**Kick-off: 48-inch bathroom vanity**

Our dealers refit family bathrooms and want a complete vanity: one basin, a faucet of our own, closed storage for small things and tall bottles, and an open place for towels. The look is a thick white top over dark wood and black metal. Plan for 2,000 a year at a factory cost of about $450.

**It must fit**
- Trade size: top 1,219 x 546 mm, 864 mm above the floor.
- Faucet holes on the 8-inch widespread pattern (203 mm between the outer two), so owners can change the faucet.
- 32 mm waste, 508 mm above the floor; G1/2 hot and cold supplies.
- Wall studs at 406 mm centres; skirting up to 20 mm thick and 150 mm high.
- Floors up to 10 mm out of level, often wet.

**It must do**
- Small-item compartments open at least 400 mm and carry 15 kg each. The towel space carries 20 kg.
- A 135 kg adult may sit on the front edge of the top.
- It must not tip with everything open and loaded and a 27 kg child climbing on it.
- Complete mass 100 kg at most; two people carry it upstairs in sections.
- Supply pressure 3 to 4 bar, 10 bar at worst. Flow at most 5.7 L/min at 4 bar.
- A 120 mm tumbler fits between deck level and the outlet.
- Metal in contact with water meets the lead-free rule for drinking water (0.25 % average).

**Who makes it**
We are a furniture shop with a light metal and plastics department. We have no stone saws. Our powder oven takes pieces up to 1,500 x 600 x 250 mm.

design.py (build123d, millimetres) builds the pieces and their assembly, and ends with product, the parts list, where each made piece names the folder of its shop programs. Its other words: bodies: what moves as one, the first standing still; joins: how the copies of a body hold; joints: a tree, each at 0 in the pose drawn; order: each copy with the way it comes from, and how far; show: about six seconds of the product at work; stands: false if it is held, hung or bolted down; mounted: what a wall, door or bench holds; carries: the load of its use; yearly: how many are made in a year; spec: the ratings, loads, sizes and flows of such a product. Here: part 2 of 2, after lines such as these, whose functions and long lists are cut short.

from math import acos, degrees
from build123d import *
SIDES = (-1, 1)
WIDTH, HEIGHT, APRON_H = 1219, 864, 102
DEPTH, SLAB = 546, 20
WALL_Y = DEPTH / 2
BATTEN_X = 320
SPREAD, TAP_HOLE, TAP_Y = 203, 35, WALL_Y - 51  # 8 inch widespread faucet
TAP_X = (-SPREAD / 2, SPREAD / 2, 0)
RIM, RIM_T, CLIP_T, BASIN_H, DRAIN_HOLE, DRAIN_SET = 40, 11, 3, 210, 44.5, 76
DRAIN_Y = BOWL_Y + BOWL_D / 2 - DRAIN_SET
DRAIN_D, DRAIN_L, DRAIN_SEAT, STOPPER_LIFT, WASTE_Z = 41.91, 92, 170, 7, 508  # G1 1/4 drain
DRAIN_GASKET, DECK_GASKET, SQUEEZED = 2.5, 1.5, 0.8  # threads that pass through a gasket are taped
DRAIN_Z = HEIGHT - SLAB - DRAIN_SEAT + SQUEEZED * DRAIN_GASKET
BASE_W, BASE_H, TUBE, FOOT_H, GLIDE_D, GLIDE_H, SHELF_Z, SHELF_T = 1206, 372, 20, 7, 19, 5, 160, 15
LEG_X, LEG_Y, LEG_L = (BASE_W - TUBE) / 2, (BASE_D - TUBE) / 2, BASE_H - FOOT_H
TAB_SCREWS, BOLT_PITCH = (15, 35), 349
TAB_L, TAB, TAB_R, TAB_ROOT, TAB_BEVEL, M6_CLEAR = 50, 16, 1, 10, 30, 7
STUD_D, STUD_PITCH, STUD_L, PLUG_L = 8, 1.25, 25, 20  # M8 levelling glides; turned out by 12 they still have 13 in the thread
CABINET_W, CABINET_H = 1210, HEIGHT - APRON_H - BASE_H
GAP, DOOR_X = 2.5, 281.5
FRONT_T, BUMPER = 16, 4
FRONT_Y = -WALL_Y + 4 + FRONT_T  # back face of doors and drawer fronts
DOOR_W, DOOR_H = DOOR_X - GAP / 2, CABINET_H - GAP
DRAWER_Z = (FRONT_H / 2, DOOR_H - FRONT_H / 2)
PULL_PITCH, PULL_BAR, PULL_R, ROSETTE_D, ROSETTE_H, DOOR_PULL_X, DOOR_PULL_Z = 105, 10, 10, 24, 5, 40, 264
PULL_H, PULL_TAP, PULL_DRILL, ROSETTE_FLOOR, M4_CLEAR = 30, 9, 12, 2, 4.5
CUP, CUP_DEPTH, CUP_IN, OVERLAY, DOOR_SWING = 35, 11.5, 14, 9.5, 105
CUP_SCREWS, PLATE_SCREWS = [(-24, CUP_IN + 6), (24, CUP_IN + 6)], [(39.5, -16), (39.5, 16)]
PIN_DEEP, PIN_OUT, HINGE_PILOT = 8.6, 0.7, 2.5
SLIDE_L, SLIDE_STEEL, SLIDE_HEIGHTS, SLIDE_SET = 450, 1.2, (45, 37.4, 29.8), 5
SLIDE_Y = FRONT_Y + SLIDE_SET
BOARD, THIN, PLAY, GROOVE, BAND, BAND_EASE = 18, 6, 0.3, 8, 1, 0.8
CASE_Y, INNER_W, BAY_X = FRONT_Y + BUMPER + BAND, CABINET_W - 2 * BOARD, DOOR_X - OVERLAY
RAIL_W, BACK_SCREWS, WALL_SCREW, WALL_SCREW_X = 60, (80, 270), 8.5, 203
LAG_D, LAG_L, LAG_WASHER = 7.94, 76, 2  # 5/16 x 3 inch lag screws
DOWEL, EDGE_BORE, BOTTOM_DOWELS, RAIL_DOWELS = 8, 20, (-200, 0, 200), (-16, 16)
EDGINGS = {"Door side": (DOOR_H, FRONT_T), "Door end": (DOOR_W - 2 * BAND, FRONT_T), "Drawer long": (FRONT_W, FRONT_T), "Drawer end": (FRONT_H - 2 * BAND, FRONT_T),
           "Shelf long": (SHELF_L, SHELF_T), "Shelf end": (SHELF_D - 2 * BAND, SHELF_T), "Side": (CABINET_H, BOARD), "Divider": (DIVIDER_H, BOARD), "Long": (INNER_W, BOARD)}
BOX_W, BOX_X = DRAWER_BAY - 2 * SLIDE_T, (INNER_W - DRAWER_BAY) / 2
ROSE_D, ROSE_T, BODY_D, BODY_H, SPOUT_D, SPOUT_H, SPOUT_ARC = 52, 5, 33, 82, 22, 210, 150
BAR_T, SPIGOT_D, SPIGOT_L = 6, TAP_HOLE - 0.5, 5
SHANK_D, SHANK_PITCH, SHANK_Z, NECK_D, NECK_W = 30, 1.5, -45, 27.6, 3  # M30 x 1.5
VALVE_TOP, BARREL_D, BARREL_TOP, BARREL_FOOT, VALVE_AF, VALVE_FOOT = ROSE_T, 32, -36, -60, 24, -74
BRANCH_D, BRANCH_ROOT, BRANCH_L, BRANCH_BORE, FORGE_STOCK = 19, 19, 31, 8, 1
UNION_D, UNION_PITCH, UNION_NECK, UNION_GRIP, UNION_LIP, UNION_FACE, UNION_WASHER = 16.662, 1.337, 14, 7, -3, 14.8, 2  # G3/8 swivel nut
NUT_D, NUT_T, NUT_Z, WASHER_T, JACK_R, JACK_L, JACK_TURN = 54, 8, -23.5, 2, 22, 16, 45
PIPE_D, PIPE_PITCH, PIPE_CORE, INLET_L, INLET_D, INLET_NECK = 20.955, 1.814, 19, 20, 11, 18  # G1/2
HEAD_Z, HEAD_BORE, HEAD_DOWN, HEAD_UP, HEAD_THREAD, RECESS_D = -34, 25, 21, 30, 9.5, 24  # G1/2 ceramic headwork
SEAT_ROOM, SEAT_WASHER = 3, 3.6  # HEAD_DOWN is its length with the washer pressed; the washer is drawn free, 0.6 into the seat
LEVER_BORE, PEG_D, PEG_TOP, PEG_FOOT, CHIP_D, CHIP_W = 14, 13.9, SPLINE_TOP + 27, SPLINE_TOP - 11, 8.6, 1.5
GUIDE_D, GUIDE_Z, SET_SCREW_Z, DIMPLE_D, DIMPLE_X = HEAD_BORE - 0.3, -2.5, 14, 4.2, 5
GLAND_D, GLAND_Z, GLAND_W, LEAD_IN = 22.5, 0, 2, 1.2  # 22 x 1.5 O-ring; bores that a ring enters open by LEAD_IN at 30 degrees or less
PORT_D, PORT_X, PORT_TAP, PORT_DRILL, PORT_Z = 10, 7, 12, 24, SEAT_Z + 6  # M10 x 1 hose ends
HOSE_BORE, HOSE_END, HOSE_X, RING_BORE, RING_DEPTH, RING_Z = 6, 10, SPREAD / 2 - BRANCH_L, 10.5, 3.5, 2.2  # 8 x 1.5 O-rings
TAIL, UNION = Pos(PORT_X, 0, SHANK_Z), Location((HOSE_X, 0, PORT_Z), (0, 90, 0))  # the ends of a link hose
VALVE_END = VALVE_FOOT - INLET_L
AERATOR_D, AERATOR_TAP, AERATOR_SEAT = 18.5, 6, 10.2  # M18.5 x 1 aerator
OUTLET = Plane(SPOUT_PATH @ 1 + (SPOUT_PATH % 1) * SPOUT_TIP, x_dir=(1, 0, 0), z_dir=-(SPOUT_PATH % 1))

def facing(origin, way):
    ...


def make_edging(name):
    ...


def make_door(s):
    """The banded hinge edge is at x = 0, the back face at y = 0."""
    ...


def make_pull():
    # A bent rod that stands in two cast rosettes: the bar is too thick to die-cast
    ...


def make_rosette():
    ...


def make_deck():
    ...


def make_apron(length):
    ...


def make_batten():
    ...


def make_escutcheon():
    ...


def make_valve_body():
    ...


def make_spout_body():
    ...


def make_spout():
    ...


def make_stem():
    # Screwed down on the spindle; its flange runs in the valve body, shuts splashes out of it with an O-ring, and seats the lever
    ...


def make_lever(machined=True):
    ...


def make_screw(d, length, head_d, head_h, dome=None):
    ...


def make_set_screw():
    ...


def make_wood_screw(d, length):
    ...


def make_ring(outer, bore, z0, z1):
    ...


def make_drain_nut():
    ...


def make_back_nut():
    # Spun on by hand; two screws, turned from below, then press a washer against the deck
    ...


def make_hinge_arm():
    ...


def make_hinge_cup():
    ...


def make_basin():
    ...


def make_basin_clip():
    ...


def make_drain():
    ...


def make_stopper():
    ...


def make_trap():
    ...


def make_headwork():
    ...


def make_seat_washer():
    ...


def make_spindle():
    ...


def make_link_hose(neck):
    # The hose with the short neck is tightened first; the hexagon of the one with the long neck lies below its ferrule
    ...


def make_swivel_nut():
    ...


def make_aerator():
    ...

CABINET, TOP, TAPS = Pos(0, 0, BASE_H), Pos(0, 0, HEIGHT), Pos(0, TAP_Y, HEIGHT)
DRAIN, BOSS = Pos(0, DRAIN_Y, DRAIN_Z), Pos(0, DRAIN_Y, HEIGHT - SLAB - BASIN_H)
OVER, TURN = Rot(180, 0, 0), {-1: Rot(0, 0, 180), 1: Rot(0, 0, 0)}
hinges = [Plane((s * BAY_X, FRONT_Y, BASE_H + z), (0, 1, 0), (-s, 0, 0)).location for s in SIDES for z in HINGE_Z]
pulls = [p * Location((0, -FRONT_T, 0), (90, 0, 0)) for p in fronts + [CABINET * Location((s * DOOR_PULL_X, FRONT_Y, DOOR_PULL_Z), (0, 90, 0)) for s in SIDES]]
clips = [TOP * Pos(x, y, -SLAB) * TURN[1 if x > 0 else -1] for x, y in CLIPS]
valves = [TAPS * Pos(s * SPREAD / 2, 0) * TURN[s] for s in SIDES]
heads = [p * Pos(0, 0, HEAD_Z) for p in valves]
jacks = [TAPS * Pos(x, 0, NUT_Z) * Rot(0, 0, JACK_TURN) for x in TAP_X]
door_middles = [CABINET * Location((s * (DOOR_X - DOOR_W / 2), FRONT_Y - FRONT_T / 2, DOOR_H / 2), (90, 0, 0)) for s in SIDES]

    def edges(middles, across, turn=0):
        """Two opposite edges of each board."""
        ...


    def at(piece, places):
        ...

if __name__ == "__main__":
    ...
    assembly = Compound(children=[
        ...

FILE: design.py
        CABINET * Pos(DOOR_X, FRONT_Y) * make_door(1),  # Right door-1
        *at(make_edging("Door end"), edges(door_middles, DOOR_H)),  # Door end edging
        *at(make_edging("Door side"), edges(door_middles, DOOR_W, -90)),  # Door side edging
        *at(make_hinge_arm(), hinges),  # Hinge arm
        *at(make_hinge_cup(), hinges),  # Hinge cup

        *at(make_wood_screw(3.5, 15), [p * facing((2.6, y, z), (1, 0, 0)) for p in hinges for y, z in CUP_SCREWS]),  # Cup screw
        *at(make_wood_screw(3.5, 15), [p * Pos(x, y, 2) for p in hinges for x, y in PLATE_SCREWS]),  # Plate screw
        *at(make_ring(10, 0, -BUMPER, 0), [CABINET * facing((s * 20, FRONT_Y, z), (0, -1, 0)) for s in SIDES for z in (BOARD / 2, CABINET_H - BOARD / 2)]),  # Bumper
        *at(make_rosette(), [p * Pos(h * PULL_PITCH / 2, 0) for p in pulls for h in SIDES]),  # Rosette
        *at(make_pull(), [p * Pos(0, 0, ROSETTE_FLOOR) for p in pulls]),  # Pull
        *at(make_screw(4, 25, 8, 3.1), [p * Pos(h * PULL_PITCH / 2, 0, -FRONT_T) * OVER for p in pulls for h in SIDES]),  # Pull screw
        TOP * make_deck(),  # Deck-1
        *at(make_apron(WIDTH), [TOP * Pos(0, f * WALL_Y) * TURN[-f] for f in SIDES]),  # Long apron
        *at(make_apron(DEPTH), [TOP * Location((s * WIDTH / 2, 0), (0, 0, 90 * s)) for s in SIDES]),  # End apron
        *at(make_batten(), [TOP * Pos(s * x, 0, -SLAB) for s in SIDES for x in (BATTEN_X, WIDTH / 2 - SLAB - BOARD / 2)]),  # Batten
        TOP * Pos(0, DRAIN_Y, -SLAB) * make_basin(),  # Basin-1
        *at(make_ring(6, 5, -8, 0), [p * OVER for p in clips]),  # Clip anchor
        *at(make_basin_clip(), clips),  # Basin clip
        *at(make_screw(5, 20, 9.5, 3.7), [p * Pos(0, 0, -RIM_T - CLIP_T) * OVER for p in clips]),  # Clip screw
        DRAIN * make_drain(),  # Drain-1
        DRAIN * Pos(0, 0, STOPPER_LIFT) * make_stopper(),  # Stopper-1
        *at(make_ring(60, DRAIN_D, -DRAIN_GASKET, 0), [DRAIN, BOSS]),  # Drain gasket
        BOSS * Pos(0, 0, -SQUEEZED * DRAIN_GASKET) * make_drain_nut(),  # Drain nut-1
        DRAIN * Pos(0, 0, -DRAIN_L) * make_trap(),  # Trap-1
        *at(make_escutcheon(), [TAPS * Pos(x, 0) for x in TAP_X]),  # Escutcheon
        *at(make_ring(ROSE_D - 2, TAP_HOLE, 0, DECK_GASKET), [TAPS * Pos(x, 0) for x in TAP_X]),  # Deck gasket
        *at(make_ring(NUT_D, SHANK_D + 0.5, -WASHER_T, 0), [TAPS * Pos(x, 0, -SLAB) for x in TAP_X]),  # Clamp washer
        *at(make_back_nut(), jacks),  # Back nut
        *at(make_screw(5, JACK_L, 8.5, 5, 0.5), [p * Pos(s * JACK_R, 0, -SLAB - WASHER_T - JACK_L - NUT_Z) * OVER for p in jacks for s in SIDES]),  # Clamp screw
        TAPS * make_spout_body(),  # Spout body-1
        TAPS * make_spout(),  # Spout-1
        TAPS * OUTLET.location * make_aerator(),  # Aerator-1
        TAPS * OUTLET.location * make_ring(17.1, 13.5, 9, 10.6),  # Aerator seal-1
        *at(make_valve_body(), valves),  # Valve body
        TAPS * TURN[-1] * make_link_hose(2),  # Link hose-1
        TAPS * make_link_hose(30),  # Long link hose-1
        *at(Torus(4.75, 0.75), [TAPS * TURN[s] * TAIL * Pos(0, 0, RING_Z) for s in SIDES]),  # Hose ring
        *at(make_ring(UNION_FACE, BRANCH_BORE, -UNION_WASHER, 0), [TAPS * TURN[s] * UNION for s in SIDES]),  # Hose washer
        *at(make_swivel_nut(), [TAPS * TURN[s] * UNION for s in SIDES]),  # Swivel nut
        heads[0] * make_headwork(),  # Hot headwork-1
        heads[1] * make_headwork(),  # Cold headwork-1
        heads[0] * make_spindle(),  # Hot spindle-1
        heads[1] * make_spindle(),  # Cold spindle-1
        heads[0] * make_seat_washer(),  # Hot seat-1
        heads[1] * make_seat_washer(),  # Cold seat-1
        *at(make_stem(), valves),  # Stem
        *at(Torus(11.75, 0.75), [p * Pos(0, 0, GLAND_Z + GLAND_W / 2) for p in valves]),  # Stem ring
        *at(make_screw(5, 35, 9.5, 3.7), [p * Pos(0, 0, PEG_TOP) for p in valves]),  # Stem screw
        *at(make_lever(), valves),  # Lever
        *at(make_set_screw(), [p * facing((DIMPLE_X + 10, 0, SET_SCREW_Z), (1, 0, 0)) for p in valves]),  # Set screw
    ])


def n(name, *numbers):
    return [f"{name}-{k}" for k in numbers]


def lot(name, size, k=0):
    """The k-th run of size copies of a piece."""
    return n(name, *range(k * size + 1, (k + 1) * size + 1))


def put(copies, way=None, travel=60):
    return {"put": copies, "from": way, "travel": travel} if way else {"put": copies}


def group(name, steps, way=None, travel=60, **more):
    return [{"group": name, "steps": steps}, put(["@" + name], way, travel) | more]


def banded(board, *edgings):
    """Glues each (edging, way) to the board."""
    joins.extend([board, edging, "glue"] for edging, _ in edgings)
    return [put([board]), *[put([edging], way) for edging, way in edgings]]


def copies(steps):
    return [copy for step in steps for copy in (copies(step["steps"]) if "group" in step else step["put"]) if copy[0] != "@"]


def thread(male, d, pitch, start, end):
    return {"male": male, "d": d, "pitch": pitch, "from": [0, 0, start] if isinstance(start, (int, float)) else list(start),
            "to": [0, 0, end] if isinstance(end, (int, float)) else list(end)}


def made(material, finish, *names, **more):
    return {name: {"folder": name.lower().replace(" ", "_"), "material": material, "finish": finish, **more} for name in names}


def bought(what, material, finish, grams, *threads):
    return {"bought": what, "material": material, "finish": finish, "grams": grams, **({"threads": list(threads)} if threads else {})}


ABOVE, BELOW, AHEAD, BEHIND, LEFT, RIGHT = [0, 0, 1], [0, 0, -1], [0, -1, 0], [0, 1, 0], [-1, 0, 0], [1, 0, 0]
WOOD, BLACK, STONE = "#403b30 stained oak", "#26262a paint", "#eeeff0 plastic"
SLIDE = "ball-bearing drawer slide 45 x 450, full extension, soft-close, 45 kg"
HINGE = "concealed cup hinge 35 mm, half overlay, soft-closing, 105 deg"  # its four links are drawn as one pin
AERATOR, POP_UP = "recessed aerator M18.5x1, 4.5 L/min at 4 bar, with seal", "push-button pop-up basin drain G1 1/4 with overflow"
# Stopper, trap and headwork flanges come with seals of their own, which are not drawn
HOSE = "lead-free braided faucet hoses DN6 x 350, 10 bar, a pair with short and long M10x1 tails and G3/8 elbow swivel nuts"  # they bend, and are drawn stiff as they hang
A2 = {"material": "stainless steel A2", "finish": "stainless steel"}
pieces = {
    **made("mild steel S235", BLACK, "Leg", "End rail", "Floor rail", "Shelf rail", "Top rail"),
    **made("mild steel S235", BLACK, "Rail tab", threads=[thread(False, 6, 1, (x, 0, -TAB / 2), (x, 0, TAB / 2)) for x in TAB_SCREWS]),

    **made("plywood", WOOD, "Shelf", "Bottom", "Left side", "Right side", "Divider", "Front rail", "Wall rail", "Back", "Left door", "Right door", "Drawer front"),
    **made("plywood", "plywood", "Box side", "Box front", "Box back", "Box floor", "Batten"),
    **made("ABS", WOOD, *[name + " edging" for name in EDGINGS]),
    **made("acrylic", STONE, "Deck", "Long apron", "End apron"),
    **made("stainless steel 304", BLACK, "Pull"), **made("zinc", BLACK, "Rosette", "Lever"),
    **made("brass C360", BLACK, "Escutcheon", threads=[thread(False, SHANK_D, SHANK_PITCH, -SPIGOT_L, ROSE_T)]),
    **made("brass C360", "brass", "Stem"), **made("brass C230", BLACK, "Spout"),
    **made("brass CW724R", BLACK, "Spout body", threads=[thread(True, SHANK_D, SHANK_PITCH, SHANK_Z, ROSE_T - NECK_W)]),
    **made("brass CW724R", "brass", "Valve body", threads=[thread(True, SHANK_D, SHANK_PITCH, BARREL_TOP + NECK_W, VALVE_TOP)]),
    "Rail screw": {"bought": "ISO7380 M6x10", **A2, "finish": "blackened steel"}, "Frame bolt": {"bought": "ISO7380 M6x30", **A2, "finish": "blackened steel"},
    "Back screw": {"bought": "WOOD 4x25"}, "Slide screw": {"bought": "WOOD 4x16"}, "Box screw": {"bought": "WOOD 4x12"},
    "Cup screw": {"bought": "WOOD 3.5x15"}, "Plate screw": {"bought": "WOOD 3.5x15"}, "Pull screw": {"bought": "ISO7045 M4x25"},
    "Clip screw": {"bought": "ISO7045 M5x20"}, "Bumper": {"bought": "FOOT 10x4"},
    "Clip anchor": {"bought": "INSERT M5x8"},
    "Stem screw": {"bought": "ISO7045 M5x35", **A2}, "Set screw": {"bought": "ISO4026 M4x10", **A2},
    "Clamp screw": {"bought": "ISO4762 M5x16", **A2}, "Stem ring": {"bought": "ORING 22x1.5", "material": "rubber EPDM"},
    "Front screw": bought("washer-head drawer front screw 4 x 25, head 14", "zinc steel", "zinc steel", 3, thread(True, 4, -1.8, -25, 0)),
    "Wall screw": bought("hexagon lag screw 5/16 x 3 inch", "zinc steel", "zinc steel", 28, thread(True, LAG_D, -2.8, -LAG_L, -25)),
    "Wall washer": bought("large or penny washer ISO7093 M8, 24 x 2, zinc steel", "zinc steel", "zinc steel", 6),
    "Foot insert": bought("threaded insert M8 for tube 20 x 20 x 2, with steel nut, 150 kg", "PA6", "black plastic", 9, thread(False, STUD_D, STUD_PITCH, GLIDE_H - FOOT_H, PLUG_L)),
    "Foot": bought("levelling glide M8 x 25, knurled nylon base 19 x 5, 150 kg", "zinc steel", "black plastic", 11, thread(True, STUD_D, STUD_PITCH, GLIDE_H, GLIDE_H + STUD_L)),
    "Dowel": bought("wood dowel 8 x 30, beech, fluted", "beech", "beech", 1),
    "Wood insert": bought("barbed knock-in insert nut M6 x 10 for a 9 mm hole", "zinc alloy", "zinc", 2, thread(False, 6, 1, -10, 0)),
    "Sleeve": bought("steel spacer 6.4 x 10 x 19, black zinc", "mild steel", "blackened steel", 7),
    **{f"Slide {rail} rail": bought(SLIDE, "zinc steel", "zinc steel", grams) for rail, grams in (("cabinet", 258), ("middle", 244), ("drawer", 195))},
    "Hinge arm": bought(HINGE, "mild steel", "nickel-plated steel", 48), "Hinge cup": bought(HINGE, "mild steel", "nickel-plated steel", 19),
    "Basin": bought("porcelain undermount basin 540 x 388 with overflow", "porcelain", "white enamel", 8000),
    "Basin clip": bought("slotted undermount basin clip", "stainless steel 304", "stainless steel", 30),
    "Drain": bought(POP_UP, "brass", BLACK, 280, thread(True, DRAIN_D, 2.309, -DRAIN_L, -30)), "Stopper": bought(POP_UP, "brass", BLACK, 70),
    "Drain gasket": bought("flat EPDM gasket 42 x 60 x 2.5", "rubber EPDM", "black rubber", 5),
    "Drain nut": bought("flanged back nut G1 1/4", "brass", "brass", 50, thread(False, DRAIN_D, 2.309, -8, 0)),
    "Trap": bought("bottle trap G1 1/4 x 32, 50 mm seal", "PP", "white plastic", 130, thread(False, DRAIN_D, 2.309, 0, 12)),
    "Deck gasket": bought("flat EPDM gasket 35 x 50 x 1.5", "rubber EPDM", "black rubber", 2),
    "Clamp washer": bought("faucet mounting washer 30.5 x 54 x 2", "stainless steel 304", "stainless steel", 25),
    "Back nut": bought("faucet clamp nut M30x1.5 for two M5 screws", "brass", "brass", 38, thread(False, SHANK_D, SHANK_PITCH, -NUT_T, 0),
                       *[thread(False, 5, 0.8, (s * JACK_R, 0, -NUT_T), (s * JACK_R, 0, 0)) for s in SIDES]),
    "Aerator": bought(AERATOR, "pom", "grey plastic", 2, thread(True, AERATOR_D, 1, 0, 5)), "Aerator seal": bought(AERATOR, "rubber EPDM", "black rubber", 0.3),
    **dict.fromkeys(("Link hose", "Long link hose"), bought(HOSE, "stainless steel 304", "stainless steel", 70,
                                                            thread(True, PORT_D, 1, (PORT_X, 0, SHANK_Z + RING_DEPTH), (PORT_X, 0, SHANK_Z + HOSE_END)))),
    "Swivel nut": bought(HOSE, "brass", "chrome", 12, thread(False, UNION_D, UNION_PITCH, 0, UNION_GRIP)),
    "Hose ring": {"bought": "ORING 8x1.5", "material": "rubber EPDM"}, "Hose washer": bought("flat EPDM hose washer G3/8, 8 x 14.8 x 2", "rubber EPDM", "black rubber", 0.3),
}
bodies, joints, joins = {"frame": []}, [], []

# Base: MIG welds in the end frames, made in a jig; a tab's weld fills its bevel and is dressed flush
order, frames = [], []
for k, s in enumerate(SIDES):
    legs, rails = lot("Leg", 2, k), lot("End rail", 3, k)
    joins += [[leg, rail, "weld"] for leg in legs for rail in rails]
    joins += [[leg, tab, "weld"] for j, leg in enumerate(legs) for tab in lot("Rail tab", 3, 2 * k + j)]
    joins += [[leg, insert, "press"] for leg, insert in zip(legs, lot("Foot insert", 2, k))]
    frames += [[put(legs[:1]), put(rails, BEHIND), put(legs[1:], BEHIND), put(lot("Rail tab", 6, k), [-s, 0, 0]),
                put(lot("Foot insert", 2, k), BELOW), put(lot("Foot", 2, k), BELOW)]]
    for j, f in enumerate(SIDES, 2 * k + 1):
        bodies[f"foot {j}"] = n("Foot", j)
        joints += [{"name": f"foot {j}", "type": "screw", "on": "frame", "moves": f"foot {j}", "at": [s * LEG_X, f * LEG_Y, 0], "axis": BELOW,
                    "pitch": STUD_PITCH, "range": [0, 360 * STUD_L / STUD_PITCH], "comes_out": True}]
shelf = banded("Shelf-1", *zip(lot("Shelf end edging", 2) + lot("Shelf long edging", 2), (LEFT, RIGHT, AHEAD, BEHIND)))
order += [*group("left frame", frames[0]), put(lot("Floor rail", 2) + lot("Shelf rail", 2) + lot("Top rail", 2), RIGHT), *group("right frame", frames[1], RIGHT),
          put(lot("Rail screw", 12), BEHIND), put(lot("Rail screw", 12, 1), AHEAD),
          *group("shelf", [*shelf, put(lot("Wood insert", 8), BELOW)], AHEAD, DEPTH), put(lot("Sleeve", 8), BELOW), put(lot("Frame bolt", 8), BELOW)]

# Carcass
dowelled = ([(f"Divider-{k}", "Bottom-1") for k in (1, 2) for _ in BOTTOM_DOWELS] + [(f"Divider-{k}", "Front rail-1") for k in (1, 2) for _ in RAIL_DOWELS]
            + [(f"{side} side-1", other) for side in ("Left", "Right") for other in ["Bottom-1"] * 3 + ["Front rail-1"] * 2 + ["Wall rail-1"] * 2])
joins += [[f"Dowel-{k}", board, "glue"] for k, pair in enumerate(dowelled, 1) for board in pair]
joins += [[insert, "Shelf-1" if k < 8 else "Bottom-1", "press"] for k, insert in enumerate(lot("Wood insert", 12))]
joins += [["Back-1", board, "glue"] for board in ("Bottom-1", "Left side-1", "Right side-1", "Wall rail-1")]
carcass = [*banded("Bottom-1", ("Long edging-1", AHEAD)), put(lot("Wood insert", 4, 2), BELOW), put(lot("Dowel", 6), ABOVE),
           *group("left divider", banded("Divider-1", ("Divider edging-1", AHEAD)), ABOVE), *group("right divider", banded("Divider-2", ("Divider edging-2", AHEAD)), ABOVE),
           put(n("Dowel", 7, 8, 9, 10), ABOVE), *group("front rail", banded("Front rail-1", ("Long edging-2", AHEAD)), ABOVE),
           put(["Back-1"], ABOVE, CABINET_H), put(lot("Back screw", 4), BEHIND), put(["Wall rail-1"], BEHIND),
           put(n("Dowel", *range(11, 18)), LEFT), *group("left side", banded("Left side-1", ("Side edging-1", AHEAD)), LEFT),
           put(n("Dowel", *range(18, 25)), RIGHT), *group("right side", banded("Right side-1", ("Side edging-2", AHEAD)), RIGHT)]
for k in range(8):
    carcass += [put(n("Slide cabinet rail", k + 1) + n("Slide middle rail", k + 1), AHEAD, DEPTH), put(lot("Slide screw", 3, k), (RIGHT, LEFT)[k % 2])]
order += [*group("carcass", carcass, ABOVE), put(lot("Sleeve", 4, 2), BELOW), put(lot("Frame bolt", 4, 2), BELOW)]

# Drawers: each slide runs out in two stages; a drawer rides on both its slides, but its joint names one
for k, (s, z) in enumerate((s, z) for s in SIDES for z in DRAWER_Z):
    name, first, second = f"drawer {k + 1}", f"middle rail {2 * k + 1}", f"middle rail {2 * k + 2}"
    sides, (front, back, floor, face, pull) = lot("Box side", 2, k), [f"{p}-{k + 1}" for p in ("Box front", "Box back", "Box floor", "Drawer front", "Pull")]
    joins += [[side, end, "glue"] for side in sides for end in (front, back)] + [[floor, wall, "glue"] for wall in (*sides, front, back)]
    steps = [put([floor]), put([front], AHEAD), put([back], BEHIND)]
    for j, way in enumerate((LEFT, RIGHT)):
        steps += [put([sides[j]], way), put(n("Slide drawer rail", 2 * k + j + 1), way), put(lot("Box screw", 3, 2 * k + j), way)]
    edgings = zip(lot("Drawer end edging", 2, k) + lot("Drawer long edging", 2, k), (LEFT, RIGHT, BELOW, ABOVE))
    steps += [*group(f"front {k + 1}", banded(face, *edgings), AHEAD), put(lot("Front screw", 4, k), BEHIND),
              put(lot("Rosette", 2, k), AHEAD), put([pull], AHEAD), put(lot("Pull screw", 2, k), BEHIND)]
    order += group(name, steps, AHEAD, DEPTH)
    bodies |= {first: n("Slide middle rail", 2 * k + 1), second: n("Slide middle rail", 2 * k + 2), name: copies(steps)}
    joints += [{"name": moves, "type": "slide", "on": on, "moves": moves, "at": [s * BOX_X, SLIDE_Y, BASE_H + z], "axis": AHEAD, "range": [0, SLIDE_L / 2]}
               for on, moves in (("frame", first), (first, name), ("frame", second))]
    joints[-2]["comes_out"] = True  # once the slides' release catches are lifted
    joints[-1]["after"] = {first: SLIDE_L / 2}

# Doors
for k, (s, side) in enumerate(zip(SIDES, ("Left", "Right"))):
    name, door, arms = side.lower() + " door", side + " door-1", lot("Hinge arm", 2, k)
    edgings = zip(lot("Door end edging", 2, k) + lot("Door side edging", 2, k), (BELOW, ABOVE, LEFT, RIGHT))
    steps = [*banded(door, *edgings), put(lot("Rosette", 2, k + 4), AHEAD), put(n("Pull", k + 5), AHEAD), put(lot("Pull screw", 2, k + 4), BEHIND),
             put(lot("Bumper", 2, k), BEHIND), *[put([arm, cup], BEHIND) for arm, cup in zip(arms, lot("Hinge cup", 2, k))], put(lot("Cup screw", 4, k), BEHIND)]
    order += [*group(name, steps, AHEAD, 120), {"put": lot("Plate screw", 4, k), "path": [[-s * 60, 0, 0], [0, RAIL_W, 0], [0, 0, CABINET_H]]}]
    joins += [[door, bumper, "glue"] for bumper in lot("Bumper", 2, k)]
    bodies[name] = [copy for copy in copies(steps) if copy not in arms]
    joints += [{"name": name, "type": "hinge", "on": "frame", "moves": name, "at": [s * (BAY_X + PIN_OUT), FRONT_Y - PIN_DEEP, BASE_H], "axis": [0, 0, s], "range": [0, DOOR_SWING]}]

# Top: glue is resin in the mitres, silicone on battens and basin, and caulk on the cabinet; solder is a silver braze by torch
aprons = lot("Long apron", 2) + lot("End apron", 2)
joins += [["Deck-1", other, "glue"] for other in aprons + lot("Batten", 4) + ["Basin-1"]] + [[a, b, "glue"] for a in aprons[:2] for b in aprons[2:]]
joins += [["Deck-1", anchor, "press"] for anchor in lot("Clip anchor", 4)] + [["Front rail-1", batten, "glue"] for batten in lot("Batten", 4)]
joins += [["End apron-1", "Left side-1", "glue"], ["End apron-2", "Right side-1", "glue"], ["Long apron-2", "Wall rail-1", "glue"], ["Spout-1", "Spout body-1", "solder"]]
top = [put(["Deck-1"]), *[put([apron], BELOW) for apron in aprons], put(lot("Batten", 4), BELOW, 120), put(lot("Clip anchor", 4), BELOW), put(lot("Deck gasket", 3), ABOVE),
       *group("spout", [put(["Spout body-1"]), put(["Spout-1"], ABOVE), put(["Aerator-1", "Aerator seal-1"], list(-OUTLET.z_dir), 20), put(["Escutcheon-3"], BELOW)], ABOVE),
       put(["Clamp washer-3"], BELOW), put(["Back nut-3"], BELOW), put(lot("Clamp screw", 2, 2), BELOW)]
# A hose is spun into the spout while its other end is free, and its swivel nut is slid back until the valve is in
for k, (s, hose) in enumerate(zip(SIDES, ("Link hose-1", "Long link hose-1")), 1):
    top += group(f"hose {k}", [put([hose, f"Swivel nut-{k}"]), put(n("Hose ring", k), ABOVE, 20), put(n("Hose washer", k), [s, 0, 0], 20)], BELOW)
for k, (s, side, shuts) in enumerate(zip(SIDES, ("Hot", "Cold"), ("clockwise", "anticlockwise")), 1):
    name, unit = side.lower(), f"lead-free ceramic tap headwork G1/2, 90 degrees, shuts {shuts}, seat washer {SEAT_WASHER} thick"
    pieces |= {side + " headwork": bought(unit, "brass", "brass", 42, thread(True, PIPE_D, PIPE_PITCH, -9, 0)),
               side + " spindle": bought(unit, "brass", "brass", 12, thread(False, 5, 0.8, HEAD_UP, HEAD_UP - 9)),
               side + " seat": bought(unit, "rubber EPDM", "black rubber", 0.7)}
    valve = [put(n("Valve body", k)), put([f"{side} {part}-1" for part in ("headwork", "spindle", "seat")], ABOVE),
             *group(name + " stem", [put(n("Stem", k)), put(n("Stem ring", k), ABOVE)], ABOVE), put(n("Stem screw", k), ABOVE),
             put(n("Back nut", k), ABOVE), put(n("Clamp washer", k), ABOVE)]
    top += [*group(name + " valve", valve, path=[[0, 0, -60], [s * 20, 0, 0], [0, 0, -200]], aside={f"Swivel nut-{k}": [-s * UNION_GRIP, 0, 0]}),
            put(n("Escutcheon", k), ABOVE), put(lot("Clamp screw", 2, k - 1), BELOW, 120), put(n("Lever", k), ABOVE), put(n("Set screw", k), [s, 0, 0], 20)]
    bodies[name] = [side + " spindle-1", f"Stem-{k}", f"Stem ring-{k}", f"Stem screw-{k}", f"Lever-{k}", f"Set screw-{k}"]
    joints += [{"name": name, "type": "hinge", "on": "frame", "moves": name, "at": [s * SPREAD / 2, TAP_Y, HEIGHT], "axis": [0, 0, -s], "range": [0, 90]}]
top += [put(["Basin-1"], BELOW, 150), put(lot("Basin clip", 4), BELOW, 120), put(lot("Clip screw", 4), BELOW, 120), put(["Drain gasket-1"], ABOVE, 200),
        put(["Drain-1", "Stopper-1"], ABOVE, 300), put(["Drain gasket-2"], BELOW), put(["Drain nut-1"], BELOW)]
bodies["stopper"] = ["Stopper-1"]
joints += [{"name": "stopper", "type": "slide", "on": "frame", "moves": "stopper", "at": [0, DRAIN_Y, DRAIN_Z], "axis": BELOW,
            "range": [0, STOPPER_LIFT], "holds_by": ["Stopper-1", "Drain-1"]}]
# The installer levels the feet, screws the cabinet to the wall, and beds the top on it
order += [{"put": lot(name, 2), "path": [[0, -LAG_L - 10, 0], [0, 0, 100]]} for name in ("Wall washer", "Wall screw")]
order += [*group("top", top, ABOVE, 300), {"put": ["Trap-1"], "path": [[0, 0, -16], [0, 260, 0]]}]


def drawers_out(*travels):
    return {joint: travel / 2 for k, travel in enumerate(travels, 1) for joint in (f"middle rail {2 * k - 1}", f"middle rail {2 * k}", f"drawer {k}")}


product = {
    "name": "Bathroom vanity, 48 inch", "yearly": 2000, "pieces": pieces, "bodies": bodies, "joins": joins, "joints": joints, "order": order,
    "stands": False, "mounted": ["Wall rail-1", *lot("Wall screw", 2)],  # it stands on its feet and is screwed to the wall
    "show": [{"move": {"hot": 90, "cold": 90, "stopper": STOPPER_LIFT}, "seconds": 1},
             {"move": {"left door": DOOR_SWING, "right door": DOOR_SWING}, "seconds": 1.3},
             {"move": {"left door": 0, "right door": 0, "hot": 0, "cold": 0, "stopper": 0}, "seconds": 1.2},
             {"move": drawers_out(SLIDE_L, SLIDE_L / 2, SLIDE_L, SLIDE_L / 2), "seconds": 1.4}, {"move": drawers_out(0, 0, 0, 0), "seconds": 1.2}],
    "carries": [{"on": ["Deck-1"], "newtons": 1350}, {"on": ["Shelf-1"], "newtons": 200}, *[{"on": [floor], "newtons": 150} for floor in lot("Box floor", 4)]],
    "spec": {"size": [WIDTH, None, HEIGHT + SPOUT_H], "mates": [["Valve body-1", "G1/2"], ["Valve body-2", "G1/2"]],
             "loads": [{"in": valve, "bar": 10} for valve in lot("Valve body", 2)],
             "flows": [{"of": "water", "bar": 4, "in": [s * SPREAD / 2, TAP_Y, HEIGHT + VALVE_END + 3], "bore": 5, "open": {name: 90}, "shut": {name: 0},
                        "out": list(OUTLET.from_local_coords((0, 0, AERATOR_SEAT + 4)) + Vector(0, TAP_Y, HEIGHT))} for s, name in zip(SIDES, ("hot", "cold"))]},
}
